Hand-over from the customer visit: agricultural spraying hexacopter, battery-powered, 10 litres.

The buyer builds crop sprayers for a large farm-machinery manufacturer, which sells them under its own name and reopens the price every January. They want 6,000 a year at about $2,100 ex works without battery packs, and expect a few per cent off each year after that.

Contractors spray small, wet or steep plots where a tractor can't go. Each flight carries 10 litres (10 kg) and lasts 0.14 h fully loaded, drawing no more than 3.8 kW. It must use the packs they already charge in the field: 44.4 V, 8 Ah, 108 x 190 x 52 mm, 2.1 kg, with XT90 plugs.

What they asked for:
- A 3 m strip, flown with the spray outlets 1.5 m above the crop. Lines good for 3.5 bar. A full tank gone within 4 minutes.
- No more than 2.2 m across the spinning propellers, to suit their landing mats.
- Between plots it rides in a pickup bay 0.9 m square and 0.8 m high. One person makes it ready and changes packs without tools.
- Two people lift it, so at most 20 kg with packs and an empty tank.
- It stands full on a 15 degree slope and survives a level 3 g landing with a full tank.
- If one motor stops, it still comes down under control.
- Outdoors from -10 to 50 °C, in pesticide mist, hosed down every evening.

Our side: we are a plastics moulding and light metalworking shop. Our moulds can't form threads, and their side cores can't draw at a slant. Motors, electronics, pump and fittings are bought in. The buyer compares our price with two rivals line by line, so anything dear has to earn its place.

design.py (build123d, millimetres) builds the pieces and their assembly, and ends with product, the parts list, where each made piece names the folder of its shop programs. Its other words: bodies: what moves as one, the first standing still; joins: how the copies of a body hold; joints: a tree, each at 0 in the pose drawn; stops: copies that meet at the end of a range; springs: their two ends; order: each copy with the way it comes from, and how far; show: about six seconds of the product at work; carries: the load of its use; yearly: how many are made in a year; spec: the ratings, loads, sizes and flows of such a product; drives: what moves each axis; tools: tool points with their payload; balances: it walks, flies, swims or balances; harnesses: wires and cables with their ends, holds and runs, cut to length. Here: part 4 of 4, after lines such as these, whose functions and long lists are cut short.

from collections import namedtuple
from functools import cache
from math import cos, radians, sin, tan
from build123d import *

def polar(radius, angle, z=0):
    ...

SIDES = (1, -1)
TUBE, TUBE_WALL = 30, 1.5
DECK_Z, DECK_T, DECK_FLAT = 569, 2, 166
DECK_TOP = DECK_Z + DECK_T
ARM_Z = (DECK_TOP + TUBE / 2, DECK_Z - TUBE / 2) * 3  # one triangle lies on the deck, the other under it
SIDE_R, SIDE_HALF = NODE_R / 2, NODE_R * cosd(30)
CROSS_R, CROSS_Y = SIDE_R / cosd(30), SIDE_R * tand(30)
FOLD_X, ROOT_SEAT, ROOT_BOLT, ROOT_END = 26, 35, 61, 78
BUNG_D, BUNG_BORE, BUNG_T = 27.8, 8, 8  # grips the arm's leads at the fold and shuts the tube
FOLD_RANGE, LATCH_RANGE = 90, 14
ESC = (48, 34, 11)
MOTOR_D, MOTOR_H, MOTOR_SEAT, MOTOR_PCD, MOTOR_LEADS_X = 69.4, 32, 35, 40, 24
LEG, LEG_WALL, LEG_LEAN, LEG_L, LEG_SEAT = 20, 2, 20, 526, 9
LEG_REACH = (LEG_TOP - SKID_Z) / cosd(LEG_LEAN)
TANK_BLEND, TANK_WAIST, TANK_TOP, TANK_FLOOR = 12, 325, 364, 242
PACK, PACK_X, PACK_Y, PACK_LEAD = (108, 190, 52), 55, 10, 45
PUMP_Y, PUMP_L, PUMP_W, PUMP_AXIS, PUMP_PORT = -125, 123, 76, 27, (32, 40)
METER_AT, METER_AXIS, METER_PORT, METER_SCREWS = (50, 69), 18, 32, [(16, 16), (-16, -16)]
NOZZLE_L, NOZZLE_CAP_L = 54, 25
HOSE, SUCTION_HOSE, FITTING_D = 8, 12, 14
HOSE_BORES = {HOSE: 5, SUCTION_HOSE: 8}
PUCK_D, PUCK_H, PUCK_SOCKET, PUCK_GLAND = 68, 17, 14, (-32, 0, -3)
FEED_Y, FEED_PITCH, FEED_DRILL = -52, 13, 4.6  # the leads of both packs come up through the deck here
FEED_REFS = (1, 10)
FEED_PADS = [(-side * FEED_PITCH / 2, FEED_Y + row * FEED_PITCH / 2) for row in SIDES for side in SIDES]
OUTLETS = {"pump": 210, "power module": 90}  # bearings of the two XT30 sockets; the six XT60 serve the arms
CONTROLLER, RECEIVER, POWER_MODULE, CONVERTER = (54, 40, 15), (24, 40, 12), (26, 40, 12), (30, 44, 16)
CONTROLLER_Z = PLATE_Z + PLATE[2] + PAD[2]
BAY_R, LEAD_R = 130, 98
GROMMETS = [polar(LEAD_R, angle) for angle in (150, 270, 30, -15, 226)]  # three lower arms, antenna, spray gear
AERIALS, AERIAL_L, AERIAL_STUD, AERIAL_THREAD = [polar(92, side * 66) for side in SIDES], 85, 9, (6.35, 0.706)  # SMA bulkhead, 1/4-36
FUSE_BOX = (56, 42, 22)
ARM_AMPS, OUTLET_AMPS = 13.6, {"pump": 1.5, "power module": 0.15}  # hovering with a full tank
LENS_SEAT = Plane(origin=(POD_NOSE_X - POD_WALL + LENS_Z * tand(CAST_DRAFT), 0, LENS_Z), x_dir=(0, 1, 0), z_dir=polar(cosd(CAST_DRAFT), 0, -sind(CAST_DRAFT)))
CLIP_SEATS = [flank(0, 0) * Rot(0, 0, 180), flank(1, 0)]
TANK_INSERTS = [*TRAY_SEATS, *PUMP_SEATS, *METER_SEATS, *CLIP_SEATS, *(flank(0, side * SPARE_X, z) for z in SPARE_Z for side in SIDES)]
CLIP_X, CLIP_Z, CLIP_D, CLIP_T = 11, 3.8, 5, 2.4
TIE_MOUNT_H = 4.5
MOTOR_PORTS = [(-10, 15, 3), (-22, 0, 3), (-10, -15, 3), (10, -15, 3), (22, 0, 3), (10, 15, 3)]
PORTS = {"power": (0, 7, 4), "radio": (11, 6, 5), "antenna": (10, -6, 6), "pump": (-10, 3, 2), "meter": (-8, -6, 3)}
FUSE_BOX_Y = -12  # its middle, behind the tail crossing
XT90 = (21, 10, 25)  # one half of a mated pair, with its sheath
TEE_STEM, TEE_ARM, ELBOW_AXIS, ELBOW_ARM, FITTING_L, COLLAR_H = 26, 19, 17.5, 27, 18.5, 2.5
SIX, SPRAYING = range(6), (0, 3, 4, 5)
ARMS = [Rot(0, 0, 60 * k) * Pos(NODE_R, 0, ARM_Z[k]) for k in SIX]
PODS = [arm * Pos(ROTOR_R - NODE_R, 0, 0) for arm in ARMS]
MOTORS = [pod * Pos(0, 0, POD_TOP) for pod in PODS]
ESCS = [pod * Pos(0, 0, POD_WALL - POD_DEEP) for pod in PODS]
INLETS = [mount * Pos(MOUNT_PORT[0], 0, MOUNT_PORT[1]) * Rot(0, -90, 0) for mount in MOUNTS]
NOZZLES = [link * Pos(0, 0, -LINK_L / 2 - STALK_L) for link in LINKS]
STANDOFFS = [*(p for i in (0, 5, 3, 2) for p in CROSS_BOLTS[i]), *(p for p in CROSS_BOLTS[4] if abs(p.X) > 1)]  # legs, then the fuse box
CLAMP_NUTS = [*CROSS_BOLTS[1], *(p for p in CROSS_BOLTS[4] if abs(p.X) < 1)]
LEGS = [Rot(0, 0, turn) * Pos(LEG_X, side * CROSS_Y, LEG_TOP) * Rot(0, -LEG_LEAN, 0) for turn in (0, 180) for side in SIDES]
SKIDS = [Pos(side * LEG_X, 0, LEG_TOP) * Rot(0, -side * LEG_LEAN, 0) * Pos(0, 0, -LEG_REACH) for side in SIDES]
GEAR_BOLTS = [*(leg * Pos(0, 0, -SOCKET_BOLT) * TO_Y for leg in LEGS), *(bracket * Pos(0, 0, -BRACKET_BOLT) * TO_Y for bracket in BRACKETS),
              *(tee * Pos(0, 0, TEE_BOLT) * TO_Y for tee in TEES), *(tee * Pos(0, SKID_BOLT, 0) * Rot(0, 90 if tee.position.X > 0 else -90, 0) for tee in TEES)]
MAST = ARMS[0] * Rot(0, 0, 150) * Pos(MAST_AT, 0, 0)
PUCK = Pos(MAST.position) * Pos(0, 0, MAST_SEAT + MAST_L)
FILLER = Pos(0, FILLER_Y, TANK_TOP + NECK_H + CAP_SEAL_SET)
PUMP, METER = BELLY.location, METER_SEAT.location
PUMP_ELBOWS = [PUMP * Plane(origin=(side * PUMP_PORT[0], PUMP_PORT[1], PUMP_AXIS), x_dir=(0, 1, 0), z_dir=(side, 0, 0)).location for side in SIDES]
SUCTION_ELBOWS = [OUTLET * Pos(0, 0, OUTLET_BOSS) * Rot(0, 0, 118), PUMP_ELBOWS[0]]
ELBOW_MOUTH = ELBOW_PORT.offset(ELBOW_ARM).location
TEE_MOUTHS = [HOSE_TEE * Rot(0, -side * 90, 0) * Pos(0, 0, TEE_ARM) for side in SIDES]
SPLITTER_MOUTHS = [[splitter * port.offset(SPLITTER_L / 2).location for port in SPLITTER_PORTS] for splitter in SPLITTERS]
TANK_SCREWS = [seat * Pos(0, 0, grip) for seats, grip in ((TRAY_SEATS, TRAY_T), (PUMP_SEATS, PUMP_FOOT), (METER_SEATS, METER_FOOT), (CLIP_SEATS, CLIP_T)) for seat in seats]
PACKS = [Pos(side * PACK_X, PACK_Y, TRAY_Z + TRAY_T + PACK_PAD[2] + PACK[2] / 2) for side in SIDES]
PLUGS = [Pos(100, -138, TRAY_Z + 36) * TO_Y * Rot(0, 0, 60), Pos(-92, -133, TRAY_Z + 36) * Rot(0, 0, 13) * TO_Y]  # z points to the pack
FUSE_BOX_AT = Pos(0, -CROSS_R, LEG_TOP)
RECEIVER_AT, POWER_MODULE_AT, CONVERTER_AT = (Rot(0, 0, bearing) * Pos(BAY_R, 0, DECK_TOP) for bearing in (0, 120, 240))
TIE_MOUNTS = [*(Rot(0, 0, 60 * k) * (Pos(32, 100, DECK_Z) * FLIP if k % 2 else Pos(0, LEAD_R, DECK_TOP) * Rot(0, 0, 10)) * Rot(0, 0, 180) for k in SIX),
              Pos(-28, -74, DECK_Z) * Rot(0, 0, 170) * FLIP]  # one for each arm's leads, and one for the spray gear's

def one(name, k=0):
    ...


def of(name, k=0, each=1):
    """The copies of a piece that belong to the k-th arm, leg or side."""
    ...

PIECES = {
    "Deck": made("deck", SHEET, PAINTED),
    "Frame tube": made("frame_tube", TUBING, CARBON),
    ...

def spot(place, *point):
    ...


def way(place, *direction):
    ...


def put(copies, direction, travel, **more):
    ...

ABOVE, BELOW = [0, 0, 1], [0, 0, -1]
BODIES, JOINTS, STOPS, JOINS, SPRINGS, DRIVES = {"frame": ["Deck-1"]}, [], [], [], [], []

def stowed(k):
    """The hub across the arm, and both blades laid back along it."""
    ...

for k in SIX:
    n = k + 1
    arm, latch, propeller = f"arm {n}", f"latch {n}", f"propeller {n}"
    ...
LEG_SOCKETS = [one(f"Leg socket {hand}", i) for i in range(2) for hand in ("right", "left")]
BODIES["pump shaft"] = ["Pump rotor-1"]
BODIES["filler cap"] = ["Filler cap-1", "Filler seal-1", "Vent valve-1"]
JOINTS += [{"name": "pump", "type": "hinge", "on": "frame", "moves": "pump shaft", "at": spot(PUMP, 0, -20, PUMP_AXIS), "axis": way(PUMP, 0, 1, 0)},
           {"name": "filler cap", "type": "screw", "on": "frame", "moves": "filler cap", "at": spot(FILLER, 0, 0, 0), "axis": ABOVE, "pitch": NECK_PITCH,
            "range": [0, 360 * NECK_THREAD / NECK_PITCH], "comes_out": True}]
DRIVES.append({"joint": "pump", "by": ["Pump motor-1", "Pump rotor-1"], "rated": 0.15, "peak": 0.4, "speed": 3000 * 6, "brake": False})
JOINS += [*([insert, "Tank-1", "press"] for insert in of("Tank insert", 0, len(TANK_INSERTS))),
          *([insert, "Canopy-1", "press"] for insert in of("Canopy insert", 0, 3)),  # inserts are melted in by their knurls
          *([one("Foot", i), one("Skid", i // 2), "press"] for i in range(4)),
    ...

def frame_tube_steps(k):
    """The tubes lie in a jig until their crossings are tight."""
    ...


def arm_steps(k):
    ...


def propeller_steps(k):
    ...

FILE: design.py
def tank_steps():
    screws = [put(one("Tank screw", i), way(seat, 0, 0, 1), 15) for i, seat in enumerate(TANK_SCREWS)]
    return [{"put": ["Tank-1"]}, put("Needle plug-1", [0, 1, 0], 15), put("Filler neck-1", ABOVE, 20), put("Outlet neck-1", BELOW, 20),
            *(put(one("Tank insert", i), way(seat, 0, 0, 1), 20) for i, seat in enumerate(TANK_INSERTS)),
            put("Battery tray-1", ABOVE, 40), put(of("Battery pad", 0, 4) + of("Tab pad", 0, 4), ABOVE, 40),
            {"group": "outlet cap", "steps": [{"put": ["Outlet cap-1"]}, put("Outlet seal-1", ABOVE, 20), put("Strainer-1", ABOVE, 20)]},
            put("@outlet cap", BELOW, 25), put(["Suction elbow-1", "Suction elbow collar-1"], BELOW, 20),
            {"group": "pump", "steps": [{"put": ["Pump motor-1", "Pump rotor-1", "Pump head-1"]}, put(["Suction elbow-2", "Suction elbow collar-2"], way(PUMP_ELBOWS[0], 0, 0, 1), 15),
                                        put(["Delivery elbow-1", "Delivery elbow collar-1"], way(PUMP_ELBOWS[1], 0, 0, 1), 15)]},
            put("@pump", way(PUMP, 0, 0, 1), 60), put("Flow meter-1", BELOW, 60), put(["Hose tee-1", *of("Hose tee collar", 0, 2)], [0, 1, 0], 30),
            *(put(one("Cable clip", i), way(clip, 0, 0, 1), 15) for i, clip in enumerate(CLIP_SEATS)), *screws,
            put(of("Tank bracket", 0, 4), BELOW, 60), *(put(of(name, 0, 4), ABOVE, 60) for name in ("Ear sleeve", "Tank washer", "Tank bolt")),
            *(put(of(name, 0, 4), BELOW, 50) for name in ("Bracket washer", "Tank nut"))]


def leg_bolt_steps(i):
    return [put(one("Leg bolt", i), way(GEAR_BOLTS[i], 0, 0, 1), 40), put(one("Leg nut", i), way(GEAR_BOLTS[i], 0, 0, -1), 10)]


def leg_steps(*legs):
    return [step for i in legs for step in (put(one("Leg", i), way(LEGS[i], 0, 0, -1), 270), *leg_bolt_steps(i))]

def undercarriage_steps():
    """The tank slides along the two right legs by its brackets; the left legs then go through theirs."""
    steps = [*leg_steps(0, 1), {"group": "tank", "steps": tank_steps()}, put("@tank", way(LEGS[0], 0, 0, -1), 380), *leg_bolt_steps(4), *leg_bolt_steps(5),
             *leg_steps(2, 3), *leg_bolt_steps(6), *leg_bolt_steps(7)]
    for i, (skid, side) in enumerate(zip(SKIDS, SIDES)):
        tees, feet = of("Skid tee", i, 2), of("Foot", i, 2)
        steps += [{"group": f"skid {i + 1}", "steps": [{"put": [one("Skid", i)]}, put(tees[0], [0, side, 0], 230), put(tees[1], [0, -side, 0], 230), *leg_bolt_steps(12 + 2 * i),
                                                       *leg_bolt_steps(13 + 2 * i), put(feet[0], [0, 1, 0], 70), put(feet[1], [0, -1, 0], 70)]},
                  put(f"@skid {i + 1}", way(skid, 0, 0, -1), 60), *leg_bolt_steps(8 + 2 * i), *leg_bolt_steps(9 + 2 * i),
                  put([one("Hose splitter", i), *of("Hose splitter collar", i, 3)], [0, -1, 0], 30), {"put": [one("Splitter tie", i)], "in_place": "tied"}]
    return steps


CLAMP_COPIES = of("Cross clamp right", 0, 6) + of("Cross clamp left", 0, 6)
ORDER = [
    {"put": ["Deck-1"]}, put([*of("Grommet", 0, len(GROMMETS)), "Feed grommet-1"], ABOVE, 15), *(put(one("Tie mount", i), way(at, 0, 0, 1), 15) for i, at in enumerate(TIE_MOUNTS)),
    *(step for k in SIX for step in frame_tube_steps(k)), put(CLAMP_COPIES[::2], ABOVE, 45), put(CLAMP_COPIES[1::2], BELOW, 45),
    *(put(of(name, 0, len(CLAMP_NUTS + STANDOFFS)), ABOVE, 60) for name in ("Head washer", "Clamp bolt")),
    put(of("Clamp washer", 0, len(CLAMP_NUTS)), BELOW, 60), put(of("Clamp nut", 0, len(CLAMP_NUTS)) + of("Standoff", 0, len(STANDOFFS)), BELOW, 60),
    put(of("Aerial", 0, 2), BELOW, 20), put(of("Aerial nut", 0, 2), ABOVE, 40),
    put(of("Board post", 0, 4), ABOVE, 40), put("Distribution board-1", ABOVE, 40), put(of("Board screw", 0, 4), BELOW, 40), put(of("Plate post", 0, 4), ABOVE, 40),
    put("Controller plate-1", ABOVE, 40), put(of("Plate screw", 0, 4), ABOVE, 20), put("Damping pad-1", ABOVE, 20),
    put(["Flight controller-1", "Receiver-1", "Power module-1", "Pump converter-1"], ABOVE, 40),
    put(["Fuse box-1", *LEG_SOCKETS], BELOW, 30), *(put(of(name, 0, len(STANDOFFS)), BELOW, 60) for name in ("Socket washer", "Socket screw")),
    *undercarriage_steps(),
    *(step for k in SIX for step in arm_steps(k)),
    put("Mast socket-1", ABOVE, 30), {"put": ["Mast clamp-1"], "path": [[0, 0, -70], [300, 100, 0]]}, put(of("Mast screw", 0, 2), ABOVE, 20),
    put("Mast-1", ABOVE, 30), put("Satellite antenna-1", ABOVE, 20),
    put(of("Arch seal", 0, 3), ABOVE, 50), put(of("Rim seal", 0, 3), ABOVE, 50),
    {"group": "canopy", "steps": [{"put": ["Canopy-1"]}, put(of("Canopy insert", 0, 3), BELOW, 60), put(of("Canopy post", 0, 3), BELOW, 60)]},
    {"put": ["@canopy"], "path": [[0, 0, 76], [-80, 0, 0], [0, 0, 100]]}, *({"put": [one("Canopy screw", i)], "path": [[0, 0, -70], list(polar(350, 120 * i + 10))]} for i in range(3)),
    {"group": "filler cap", "steps": [{"put": ["Filler cap-1"]}, put(["Filler seal-1", "Vent valve-1"], BELOW, 25)]}, put("@filler cap", ABOVE, 30),
    *(step for k in SIX for step in propeller_steps(k)),
    {"put": of("Battery", 0, 2), "path": [[0, 0, 28], [0, 400, 0]]},  # from the nose, over the filler cap and down between the tabs
    {"put": of("Battery strap", 0, 2), "in_place": "threaded"},  # through the tank's channels, from the side
    *(put([one("Battery socket", i), one("Battery plug", i)], [0, -1, 0], 100) for i in range(2)),  # each half comes on its own lead
]


def spin(turns):
    """All rotors after so many turns, each its own way, ending with their hubs across the arms."""
    return {f"rotor {k + 1}": stowed(k)[f"rotor {k + 1}"] + (360 if k % 2 else -360) * turns for k in SIX}


def every(joint, value):
    return {joint.format(k + 1): value for k in SIX}


SHOW = [{"move": {**spin(5), "pump": 1440}, "seconds": 3, "steady": True},
        {"move": {**every("blade {}a", 90), **every("blade {}b", -90), **every("latch {}", LATCH_RANGE)}, "seconds": 0.8},
        {"move": every("fold {}", FOLD_RANGE), "seconds": 1.2},
        {"move": every("fold {}", 0), "seconds": 1},
        {"move": {**every("blade {}a", 0), **every("blade {}b", 0), **every("latch {}", 0)}, "seconds": 0.7}]


# Wiring
# 44.4 V (50.4 V charged, 42 V on landing): two 12S packs in parallel, each through its own XT90-S, 100 A fuse and AWG8 pair to the distribution board.
#   Loaded hover takes 83 A, 42 A a pack. The flight controller caps the summed thrust at 1.6 times the full weight: 90 A a pack, for seconds.
#   If the voltage sags suddenly, and further than the thrust it calls for explains, it takes a pack for lost, limits thrust and lands at once:
#   83 to 90 A through the other pack.
#   The plugs are the main switch. The pilot's kill switch stops all motors through the flight controller; on a lost link it flies home and lands.
# Each motor: three phases from the speed controller in its pod, which takes 44.4 V through a 35 A fuse and an XT60 (13.6 A in hover, 60 A for a second)
#   and its pulses from the flight controller ("Arm"). If one fuse opens, five rotors land it.
# 54 V, 2 A: the pump converter, behind a 5 A fuse, feeds the pump's own controller, which takes its pulses from the flight controller ("Spray gear").
# 5 V, 3 A: the power module, behind a 2 A fuse, feeds the flight controller, and through it receiver, antenna and flow meter.
# 5 V, 0.1 A: each speed controller feeds its lamp.
def end(on, by, place, point=(0, 0, 0), out=(0, 0, 1), row=(1, 0, 0), **more):
    return {"on": on, "by": by, "at": spot(place, *point), "out": way(place, *out), "row": way(place, *row), **more}


def tie(on, place, point=(0, 0, 0), along=(1, 0, 0)):
    return {"tie": on, "at": spot(place, *point), "along": way(place, *along)}


def led(place, *points):
    """Where the fitter leads a run."""
    return [spot(place, *point) for point in points]


def port(x, y, pins):
    return end("Flight controller-1", f"JST GH {pins}", Pos(x, y, CONTROLLER_Z + CONTROLLER[2]), keyed="labelled")


def socket(number, **more):
    return {"board": "Distribution board-1", "ref": f"J{number}", **more}


def arm_harnesses(k):
    n, sector = k + 1, Rot(0, 0, 60 * k) * Pos(0, 0, DECK_TOP)
    in_arm, in_frame, power, signal = ARM_LENGTHS[k % 2]
    holds = {"bung": {"by": one("Cable bung", k), "at": spot(ARMS[k], ROOT_SEAT + BUNG_T / 2, 0, 0), "along": way(ARMS[k], -1, 0, 0)},
             "deck": tie(one("Tie mount", k), TIE_MOUNTS[k], (0, 0, TIE_MOUNT_H + 4.3))}
    trunk = ["esc", in_arm, *led(PODS[k], (-60, 0, -6)), *led(ARMS[k], (200, 0, -8), (ROOT_BOLT, 0, -7)), "bung",
             in_frame, *led(ARMS[k], (4, 3, 0)),  # the fold's slack lies in waves in the frame tube
             *led(ARMS[k] * Rot(0, 0, 150), (20, -7, 0), (55, 7, 0), (90, -7, 0), (125, 7, 0), (170, -7, 0), (SIDE_HALF, TUBE / 2, 0)), "deck"]
    if k % 2:
        holds["fork"] = {"at": spot(sector, -3, LEAD_R - 5, 26), "along": way(sector, -0.2, -0.3, 1)}
        trunk += [RISER_LENGTH, *led(sector, (2, LEAD_R, -2)), "fork"]
        to_board, to_controller = led(sector, (-12, 80, 48), (-24, 61, 57)), led(sector, (-4, 75, 52), (-9, 25, 58))
    else:
        to_board, to_controller = led(sector, (-28, 92, 20), (-36, 82, 46), (-33, 64, 57)), led(sector, (-24, 88, 16), (-16, 70, 46), (-11, 25, 58))
    return [
        {"name": f"Arm {n}", "after": f"@arm {n}", "holds": holds,  # drawn in bare, and its plugs fitted afterwards
         "ends": {"esc": end(one("Speed controller", k), "lead", ESCS[k], (-ESC[0] / 2, 0, 8), (-1, 0, 0), (0, 1, 0), pitch=4.8),
                  "board": socket(k + 2, keyed="labelled", fitted_in_place=True), "controller": {**port(*MOTOR_PORTS[k]), "fitted_in_place": True}},
         "runs": [{"via": trunk, "cover": "braid"}, [trunk[-1], power, *to_board, "board"], {"via": [trunk[-1], signal, *to_controller, "controller"], "cover": "twisted"}],
         "wires": [[f"ARM{n}", "board.2", "esc.1", "AWG12 red silicone", ARM_AMPS], ["GND", "board.1", "esc.2", "AWG12 black silicone", ARM_AMPS],
                   [f"PWM{n}", "controller.1", "esc.3", "AWG28 white silicone", 0.01], ["GND", "controller.3", "esc.4", "AWG28 black silicone", 0.01]]},
        {"name": f"Phases {n}", "after": one("Pod gasket", k),
         "ends": {"motor": end(one("Motor base", k), "lead", MOTORS[k], (MOTOR_LEADS_X, 0, 0), (0, 0, -1), (0, 1, 0), pitch=3.8),
                  "esc": end(one("Speed controller", k), "solder", ESCS[k], (6, -8, ESC[2]), pitch=5)},
         "runs": [["motor", PHASE_LENGTH, *led(PODS[k], (22, 6, 4), (10, 19, -2), (-8, 16, 3), (-8, 0, 10), (3, -7, 6)), "esc"]],
         "wires": [[f"{phase}{n}", f"motor.{i}", f"esc.{i}", f"AWG14 {colour} silicone", 18] for i, (phase, colour) in enumerate(zip("UVW", ("blue", "orange", "yellow")), 1)]},
        {"name": f"Lamp {n}", "after": f"@lamp {n}",
         "ends": {"esc": end(one("Speed controller", k), "lead", ESCS[k], (18, -13, ESC[2]), pitch=1.5),
                  "lamp": {"board": one("Lamp board", k), "ref": "J1", "out": way(PODS[k], *-LENS_SEAT.z_dir)}},
         "runs": [["esc", LAMP_LENGTH, *led(PODS[k], (22, -8, 1), (29, -2, -3)), "lamp"]],
         "wires": [["+5V", "esc.1", "lamp.1", "AWG26 red silicone", 0.06], ["GND", "esc.2", "lamp.2", "AWG26 black silicone", 0.06]]}]


def heavy_pair(plus, minus):
    return [[plus, "a.1", "b.1", "AWG8 red silicone", PACK_AMPS], [minus, "a.2", "b.2", "AWG8 black silicone", PACK_AMPS]]


def pack_harnesses(i, side, inlet, runs, feed, **more):
    """From a pack to its plug, on to its fuse, and from there to the board."""
    halves, wires = (one("Battery socket", i), one("Battery plug", i)), heavy_pair(f"PACK{i + 1}", "GND")
    on_pack, on_box = (end(halves[1 - n], "XT90", PLUGS[i], (0, 0, z * XT90[2]), (0, 0, z), drawn=halves[n], keyed="either pack may take either plug") for n, z in enumerate(SIDES))
    return [{"name": f"Pack lead {i + 1}", "after": halves[0], "runs": [["a", PACK_LENGTHS[i], "b"]], "wires": wires,
             "ends": {"a": end(one("Battery", i), "lead", PACKS[i], (side * PACK_LEAD, -PACK[1] / 2, 6), (0, -1, 0), way(PLUGS[i], 1, 0, 0), pitch=11), "b": on_pack}},
            {"name": f"Fuse lead {i + 1}", "after": halves[1], "runs": [{**run, "dressed": True} for run in runs], "wires": wires, **more,
             "ends": {"a": on_box, "b": end("Fuse box-1", "lead", FUSE_BOX_AT, *inlet, (0, 1, 0), pitch=7)}},
            {"name": f"Feed {i + 1}", "after": "Fuse box-1", "wires": heavy_pair("VBAT", "GND"), "runs": [["a", *feed, "b"]],
             "ends": {"a": end("Fuse box-1", "lead", FUSE_BOX_AT, (0, FUSE_BOX_Y + FUSE_BOX[1] / 2, -FUSE_BOX[2] / 2 - side * 5), (0, 1, 0), pitch=FEED_PITCH),
                      "b": socket(FEED_REFS[i], out=BELOW)}}]


def mouth(fitting, place):
    return end(fitting, "fitting", place, (0, 0, COLLAR_H))


def hose(start, finish, d=HOSE):
    return {"kind": f"white PU hose {d}x{HOSE_BORES[d]}", "d": d, "from": start, "to": finish}


def short_hose(name, start, finish, length, *points, d=HOSE):
    return {"name": name, "after": "Splitter tie-2", "ends": {"a": start, "b": finish}, "runs": [["a", length, *points, "b"]], "cables": [hose("a", "b", d)]}


def nozzle_hoses(i, side, leg, arms, bow, lengths):
    """From a splitter up the front leg, then in two free arcs to the side arm and the rear arm."""
    harness = {"name": f"Nozzle hoses {i + 1}", "after": "Latch pin-6", "ends": {}, "runs": [], "cables": [],
               "holds": {"leg": tie(leg, SKIDS[i], (0, CROSS_Y - LEG / 2 - 7, LEG_REACH - HOSE_TIE_DEPTH), (0, 0, 1))}}
    arcs = ([(163, 58, 460), (205, 52 + bow, 500), (290, 34 + bow, ARM_Z[arms[0]] - 45)], [(161, 40, 460), (175, -15, 484), (196, -120, 496), (203, -270, ARM_Z[arms[1]] - 42)])
    for k, outlet, arc, (rise, span, reach) in zip(arms, (1 + i, 2 - i), arcs, lengths):
        j = SPRAYING.index(k)
        start, held, finish = (f"{name} {k + 1}" for name in ("splitter", "arm", "nozzle"))
        harness["ends"] |= {start: mouth(one("Hose splitter collar", 3 * i + outlet), SPLITTER_MOUTHS[i][outlet]),
                            finish: mouth(one("Hose fitting collar", j), INLETS[j] * Pos(0, 0, FITTING_L))}
        harness["holds"][held] = tie(one("Arm tube", k), ARMS[k], (HOSE_TIE_X, 0, -(TUBE + HOSE) / 2 - 0.2))
        harness["runs"] += [[start, rise, [side * 204, 46, TANK_WAIST - 12], "leg"], ["leg", span, *([side * x, y, z] for x, y, z in arc), held], [held, reach, finish]]
        harness["cables"].append(hose(start, finish))
    return harness


def signal_wires(nets, start, finish, amps):
    colours = {"+5V": "red", "GND": "black", "UPLINK": "yellow", "DOWNLINK": "green"}
    return [[net, f"{start}.{pin}", f"{finish}.{pin}", f"AWG26 {colours.get(net, 'white')} PTFE", amps if net in colours else 0.01] for pin, net in enumerate(nets, 1)]


def module_supply(name, module, place, face, outlet, length, *points):
    """A module's own lead, from one end of its case to its XT30 on the board."""
    poles = ((2, outlet.upper().replace(" ", "_"), "red"), (1, "GND", "black"))
    return {"name": name, "after": module, "runs": [{"via": ["a", length, *led(ON_DECK, *points), "b"], "cover": "twisted"}],
            "ends": {"a": end(module, "lead", place, (0, face, 7), (0, -1, 0), pitch=2.5), "b": socket(8 + list(OUTLETS).index(outlet), keyed="labelled")},
            "wires": [[net, f"a.{pin}", f"b.{pin}", f"AWG20 {colour} silicone", OUTLET_AMPS[outlet]] for pin, net, colour in poles]}


def cores(nets, amps):
    return [[net, str(pin), str(pin), colour, amps] for pin, (net, colour) in enumerate(zip(nets, ("red", "black", "white", "yellow", "green", "blue")), 1)]


PACK_AMPS = round((6 * ARM_AMPS + sum(OUTLET_AMPS.values())) / len(PACKS), 1)
HOSE_TIE_DEPTH, HOSE_TIE_X = 125, 188
ARM_LENGTHS, RISER_LENGTH, PHASE_LENGTH, LAMP_LENGTH, PACK_LENGTHS = ((395, 360, 120, 140), (395, 325, 85, 110)), 64, 110, 36, (28.3, 23.9)
ON_DECK = Pos(0, 0, DECK_TOP)
HARNESSES = [
    *(harness for k in SIX for harness in arm_harnesses(k)),
    *pack_harnesses(0, 1, ((12, FUSE_BOX_Y, -FUSE_BOX[2]), (0, 0, -1)), [{"via": ["a", 179, [88, -190, 398], [62, -188, 408], [40, -178, 434], [18, -168, 475], "b"]}],
                    (145, [0, -90, 519], [0, -56, 535], [0, FEED_PADS[0][1], 562])),
    *pack_harnesses(1, -1, ((-FUSE_BOX[0] / 2, FUSE_BOX_Y, -13), (-1, 0, 0)),
                    [{"via": ["a", 114, [-77, -192, 410], [-68, -188, 451], "sleeve"]}, {"via": ["sleeve", 66, [-60, -165, 517], "b"], "cover": "blue sleeve"}],
                    (120, [0, -95, 531], [0, -67, 543], [0, FEED_PADS[2][1], 562]), holds={"sleeve": {"at": [-70, -174, 488], "along": [0, 0.3, 1]}}),
    {"name": "Spray gear", "after": "Splitter tie-2",
     "ends": {"pump": end("Pump motor-1", "lead", PUMP, (0, -PUMP_L / 2, 12), (0, -1, 0), pitch=2.4), "meter": end("Flow meter-1", "lead", METER, (-16, 0, 20), (-1, 0, 0), (0, 1, 0)),
              "supply": end("Pump converter-1", "XT30", CONVERTER_AT, (-6, -12, CONVERTER[2]), keyed="labelled"), "speed": port(*PORTS["pump"]), "flow": port(*PORTS["meter"])},
     "holds": {**{f"clip {i + 1}": {"by": one("Cable clip", i), "at": spot(clip, CLIP_X, 0, CLIP_Z), "along": ABOVE} for i, clip in enumerate(CLIP_SEATS)},
               "deck": tie("Tie mount-7", TIE_MOUNTS[6], (0, 0, TIE_MOUNT_H + 4.3)), "fork": {"at": spot(ON_DECK, -68, -67, 26), "along": [0.3, 0.3, 1]}},
     "runs": [{"via": ["pump", 75, [-5, -219, 294], "clip 1"], "cover": "sleeve"},
              {"via": ["clip 1", 315, [-24, -203, 370], [-50, -150, 428], [-34, -118, 495], [-14, -92, 540], "deck"], "cover": "sleeve"},
              ["meter", 330, [100, 45, 228], [125, -50, 258], [124, -172, 286], "clip 2"],
              ["clip 2", 355, [112, -195, 355], [69, -178, 378], [30, -138, 433], [26, -112, 515], [8, -88, 549], "deck"],
              ["deck", 72, *led(ON_DECK, (-54, -70, -17), GROMMETS[4]), "fork"],
              ["fork", 70, *led(ON_DECK, (-68, -80, 49)), "supply"], {"via": ["fork", 115, *led(ON_DECK, (-50, -42, 52), (-16, -4, 58)), "speed"], "cover": "twisted"},
              ["fork", 114, *led(ON_DECK, (-50, -46, 52), (-22, -20, 61)), "flow"]],
     "wires": [["+54V", "supply.2", "pump.1", "AWG18 red silicone", OUTLET_AMPS["pump"]], ["GND", "supply.1", "pump.2", "AWG18 black silicone", OUTLET_AMPS["pump"]],
               ["PWM7", "speed.1", "pump.3", "AWG26 white silicone", 0.01], ["GND", "speed.2", "pump.4", "AWG26 black silicone", 0.01]],
     "cables": [{"kind": "3x0.14 cable", "d": 4.6, "from": "flow", "to": "meter", "cores": cores(("+5V", "GND", "FLOW"), 0.02)}]},
    {"name": "Antenna", "after": "Satellite antenna-1", "holds": {"mast": tie("Mast-1", Pos(MAST.position) * Rot(0, 0, 225), (LEG / 2 + 1.9, 0, 55), (0, 0, -1))},
     "ends": {"a": end("Satellite antenna-1", "lead", PUCK, PUCK_GLAND, (0, 0, -1)), "b": port(*PORTS["antenna"])},
     "runs": [["a", 54, "mast"], ["mast", 350, *led(ON_DECK, (180, 18, 30), (172, 5, -24), (131, -10, -40), (99, -23, -26), GROMMETS[3], (82, -26, 36), (28, -12, 60)), "b"]],
     "cables": [{"kind": "6x0.08 cable", "d": 3.4, "from": "a", "to": "b", "cores": cores(("+5V", "GND", "TX", "RX", "SCL", "SDA"), 0.1)}]},
    {"name": "Receiver", "after": "Receiver-1", "ends": {"a": end("Receiver-1", "JST GH 5", RECEIVER_AT, (0, 0, RECEIVER[2])), "b": port(*PORTS["radio"])},
     "runs": [{"via": ["a", 150, *led(ON_DECK, (116, 16, 34), (60, 26, 50), (20, 10, 58)), "b"], "cover": "twisted"}], "wires": signal_wires(("+5V", "GND", "SBUS", "UPLINK", "DOWNLINK"), "a", "b", 0.1)},
    *({"name": f"Aerial lead {i + 1}", "after": "Receiver-1", "cables": [{"kind": "coax 1.13", "d": 1.13, "from": "a", "to": "b", "amps": 0.01}],
       "ends": {"a": end(one("Aerial", i), "lead", Pos(AERIALS[i]), (0, 0, DECK_Z + AERIAL_STUD)),
                "b": end("Receiver-1", "U.FL", RECEIVER_AT, (-6, side * 13, RECEIVER[2]), row=(0, 1, 0), exit=[-1, 0, 0], keyed="either aerial may take either socket")},
       "runs": [["a", 135, *led(ON_DECK, (52, side * 70, 22), (72, side * 38, 14), (100, side * 14, 16)), "b"]]} for i, side in enumerate(SIDES)),
    {"name": "Controller supply", "after": "Power module-1", "ends": {"a": end("Power module-1", "JST GH 4", POWER_MODULE_AT, (0, 0, POWER_MODULE[2])), "b": port(*PORTS["power"])},
     "runs": [{"via": ["a", 158, *led(ON_DECK, (-72, 92, 34), (-48, 40, 50), (-9, 10, 58)), "b"], "cover": "twisted"}], "wires": signal_wires(("+5V", "GND", "VOLTS"), "a", "b", 0.85)},
    module_supply("Module supply", "Power module-1", POWER_MODULE_AT, -POWER_MODULE[1] / 2, "power module", 135, (-15, 125, 16), (6, 96, 38), (2, 68, 44)),
    module_supply("Converter supply", "Pump converter-1", CONVERTER_AT, -CONVERTER[1] / 2, "pump", 135, (-104, -74, 16), (-86, -43, 38), (-60, -32, 44)),
    short_hose("Suction hose", *(mouth(one("Suction elbow", i), elbow * ELBOW_MOUTH) for i, elbow in enumerate(SUCTION_ELBOWS)), 142, d=SUCTION_HOSE),
    short_hose("Delivery hose", mouth("Delivery elbow-1", PUMP_ELBOWS[1] * ELBOW_MOUTH), end("Flow meter-1", "fitting", METER, (0, -METER_PORT, METER_AXIS), (0, -1, 0)), 103),
    *(short_hose(f"Branch hose {i + 1}", mouth(one("Hose tee collar", i), TEE_MOUTHS[i]), mouth(one("Hose splitter collar", 3 * i), SPLITTER_MOUTHS[i][0]), length,
                 *([side * x, y, z] for x, y, z in ((135, 108, 150), (190, 75, 112), (232, 60, 106)))) for i, (side, length) in enumerate(zip(SIDES, (265, 365)))),
    nozzle_hoses(0, 1, "Leg-1", (0, 5), 0, ((174, 372, 216), (171, 512, 216))), nozzle_hoses(1, -1, "Leg-4", (3, 4), 45, ((174, 385, 216), (171, 518, 216))),
]

product = {
    "name": "Agricultural spraying hexacopter, 10 litres",
    "yearly": 6000,
    "pieces": PIECES, "bodies": BODIES, "joins": JOINS, "joints": JOINTS, "stops": STOPS, "springs": SPRINGS, "drives": DRIVES,
    "tools": [{"on": "Tank-1", "at": [0, 0, TANK_FLOOR + 8], "payload_kg": 10}],
    "carries": [{"on": ["Tank-1"], "newtons": 100}],
    "balances": True,
    "harnesses": HARNESSES, "order": ORDER, "show": SHOW,
    "spec": {"grams": 17200,
             "volts": 44.4, "watts": 3800, "run_hours": 0.14, "rpm": 4050, "use": "outdoor", "celsius": [-10, 50],
             "loads": [{"on": "Motor mount-1", "newtons": 111, "way": ABOVE, "at": spot(MOTORS[0], 0, 0, 0)},  # full thrust
                       {"in": "Nozzle mount-1", "bar": 3.5}],
             "flows": [{"of": "water", "bar": 0.02, "in": spot(FILLER, 0, 0, -10), "out": spot(SUCTION_ELBOWS[0] * ELBOW_MOUTH, 0, 0, 0), "bore": 6},
                       {"of": "water", "bar": 3.5, "in": spot(INLETS[0], 0, 0, FITTING_L), "out": spot(NOZZLES[0], 0, 0, 6 - NOZZLE_L - NOZZLE_CAP_L), "bore": 4}]},
}
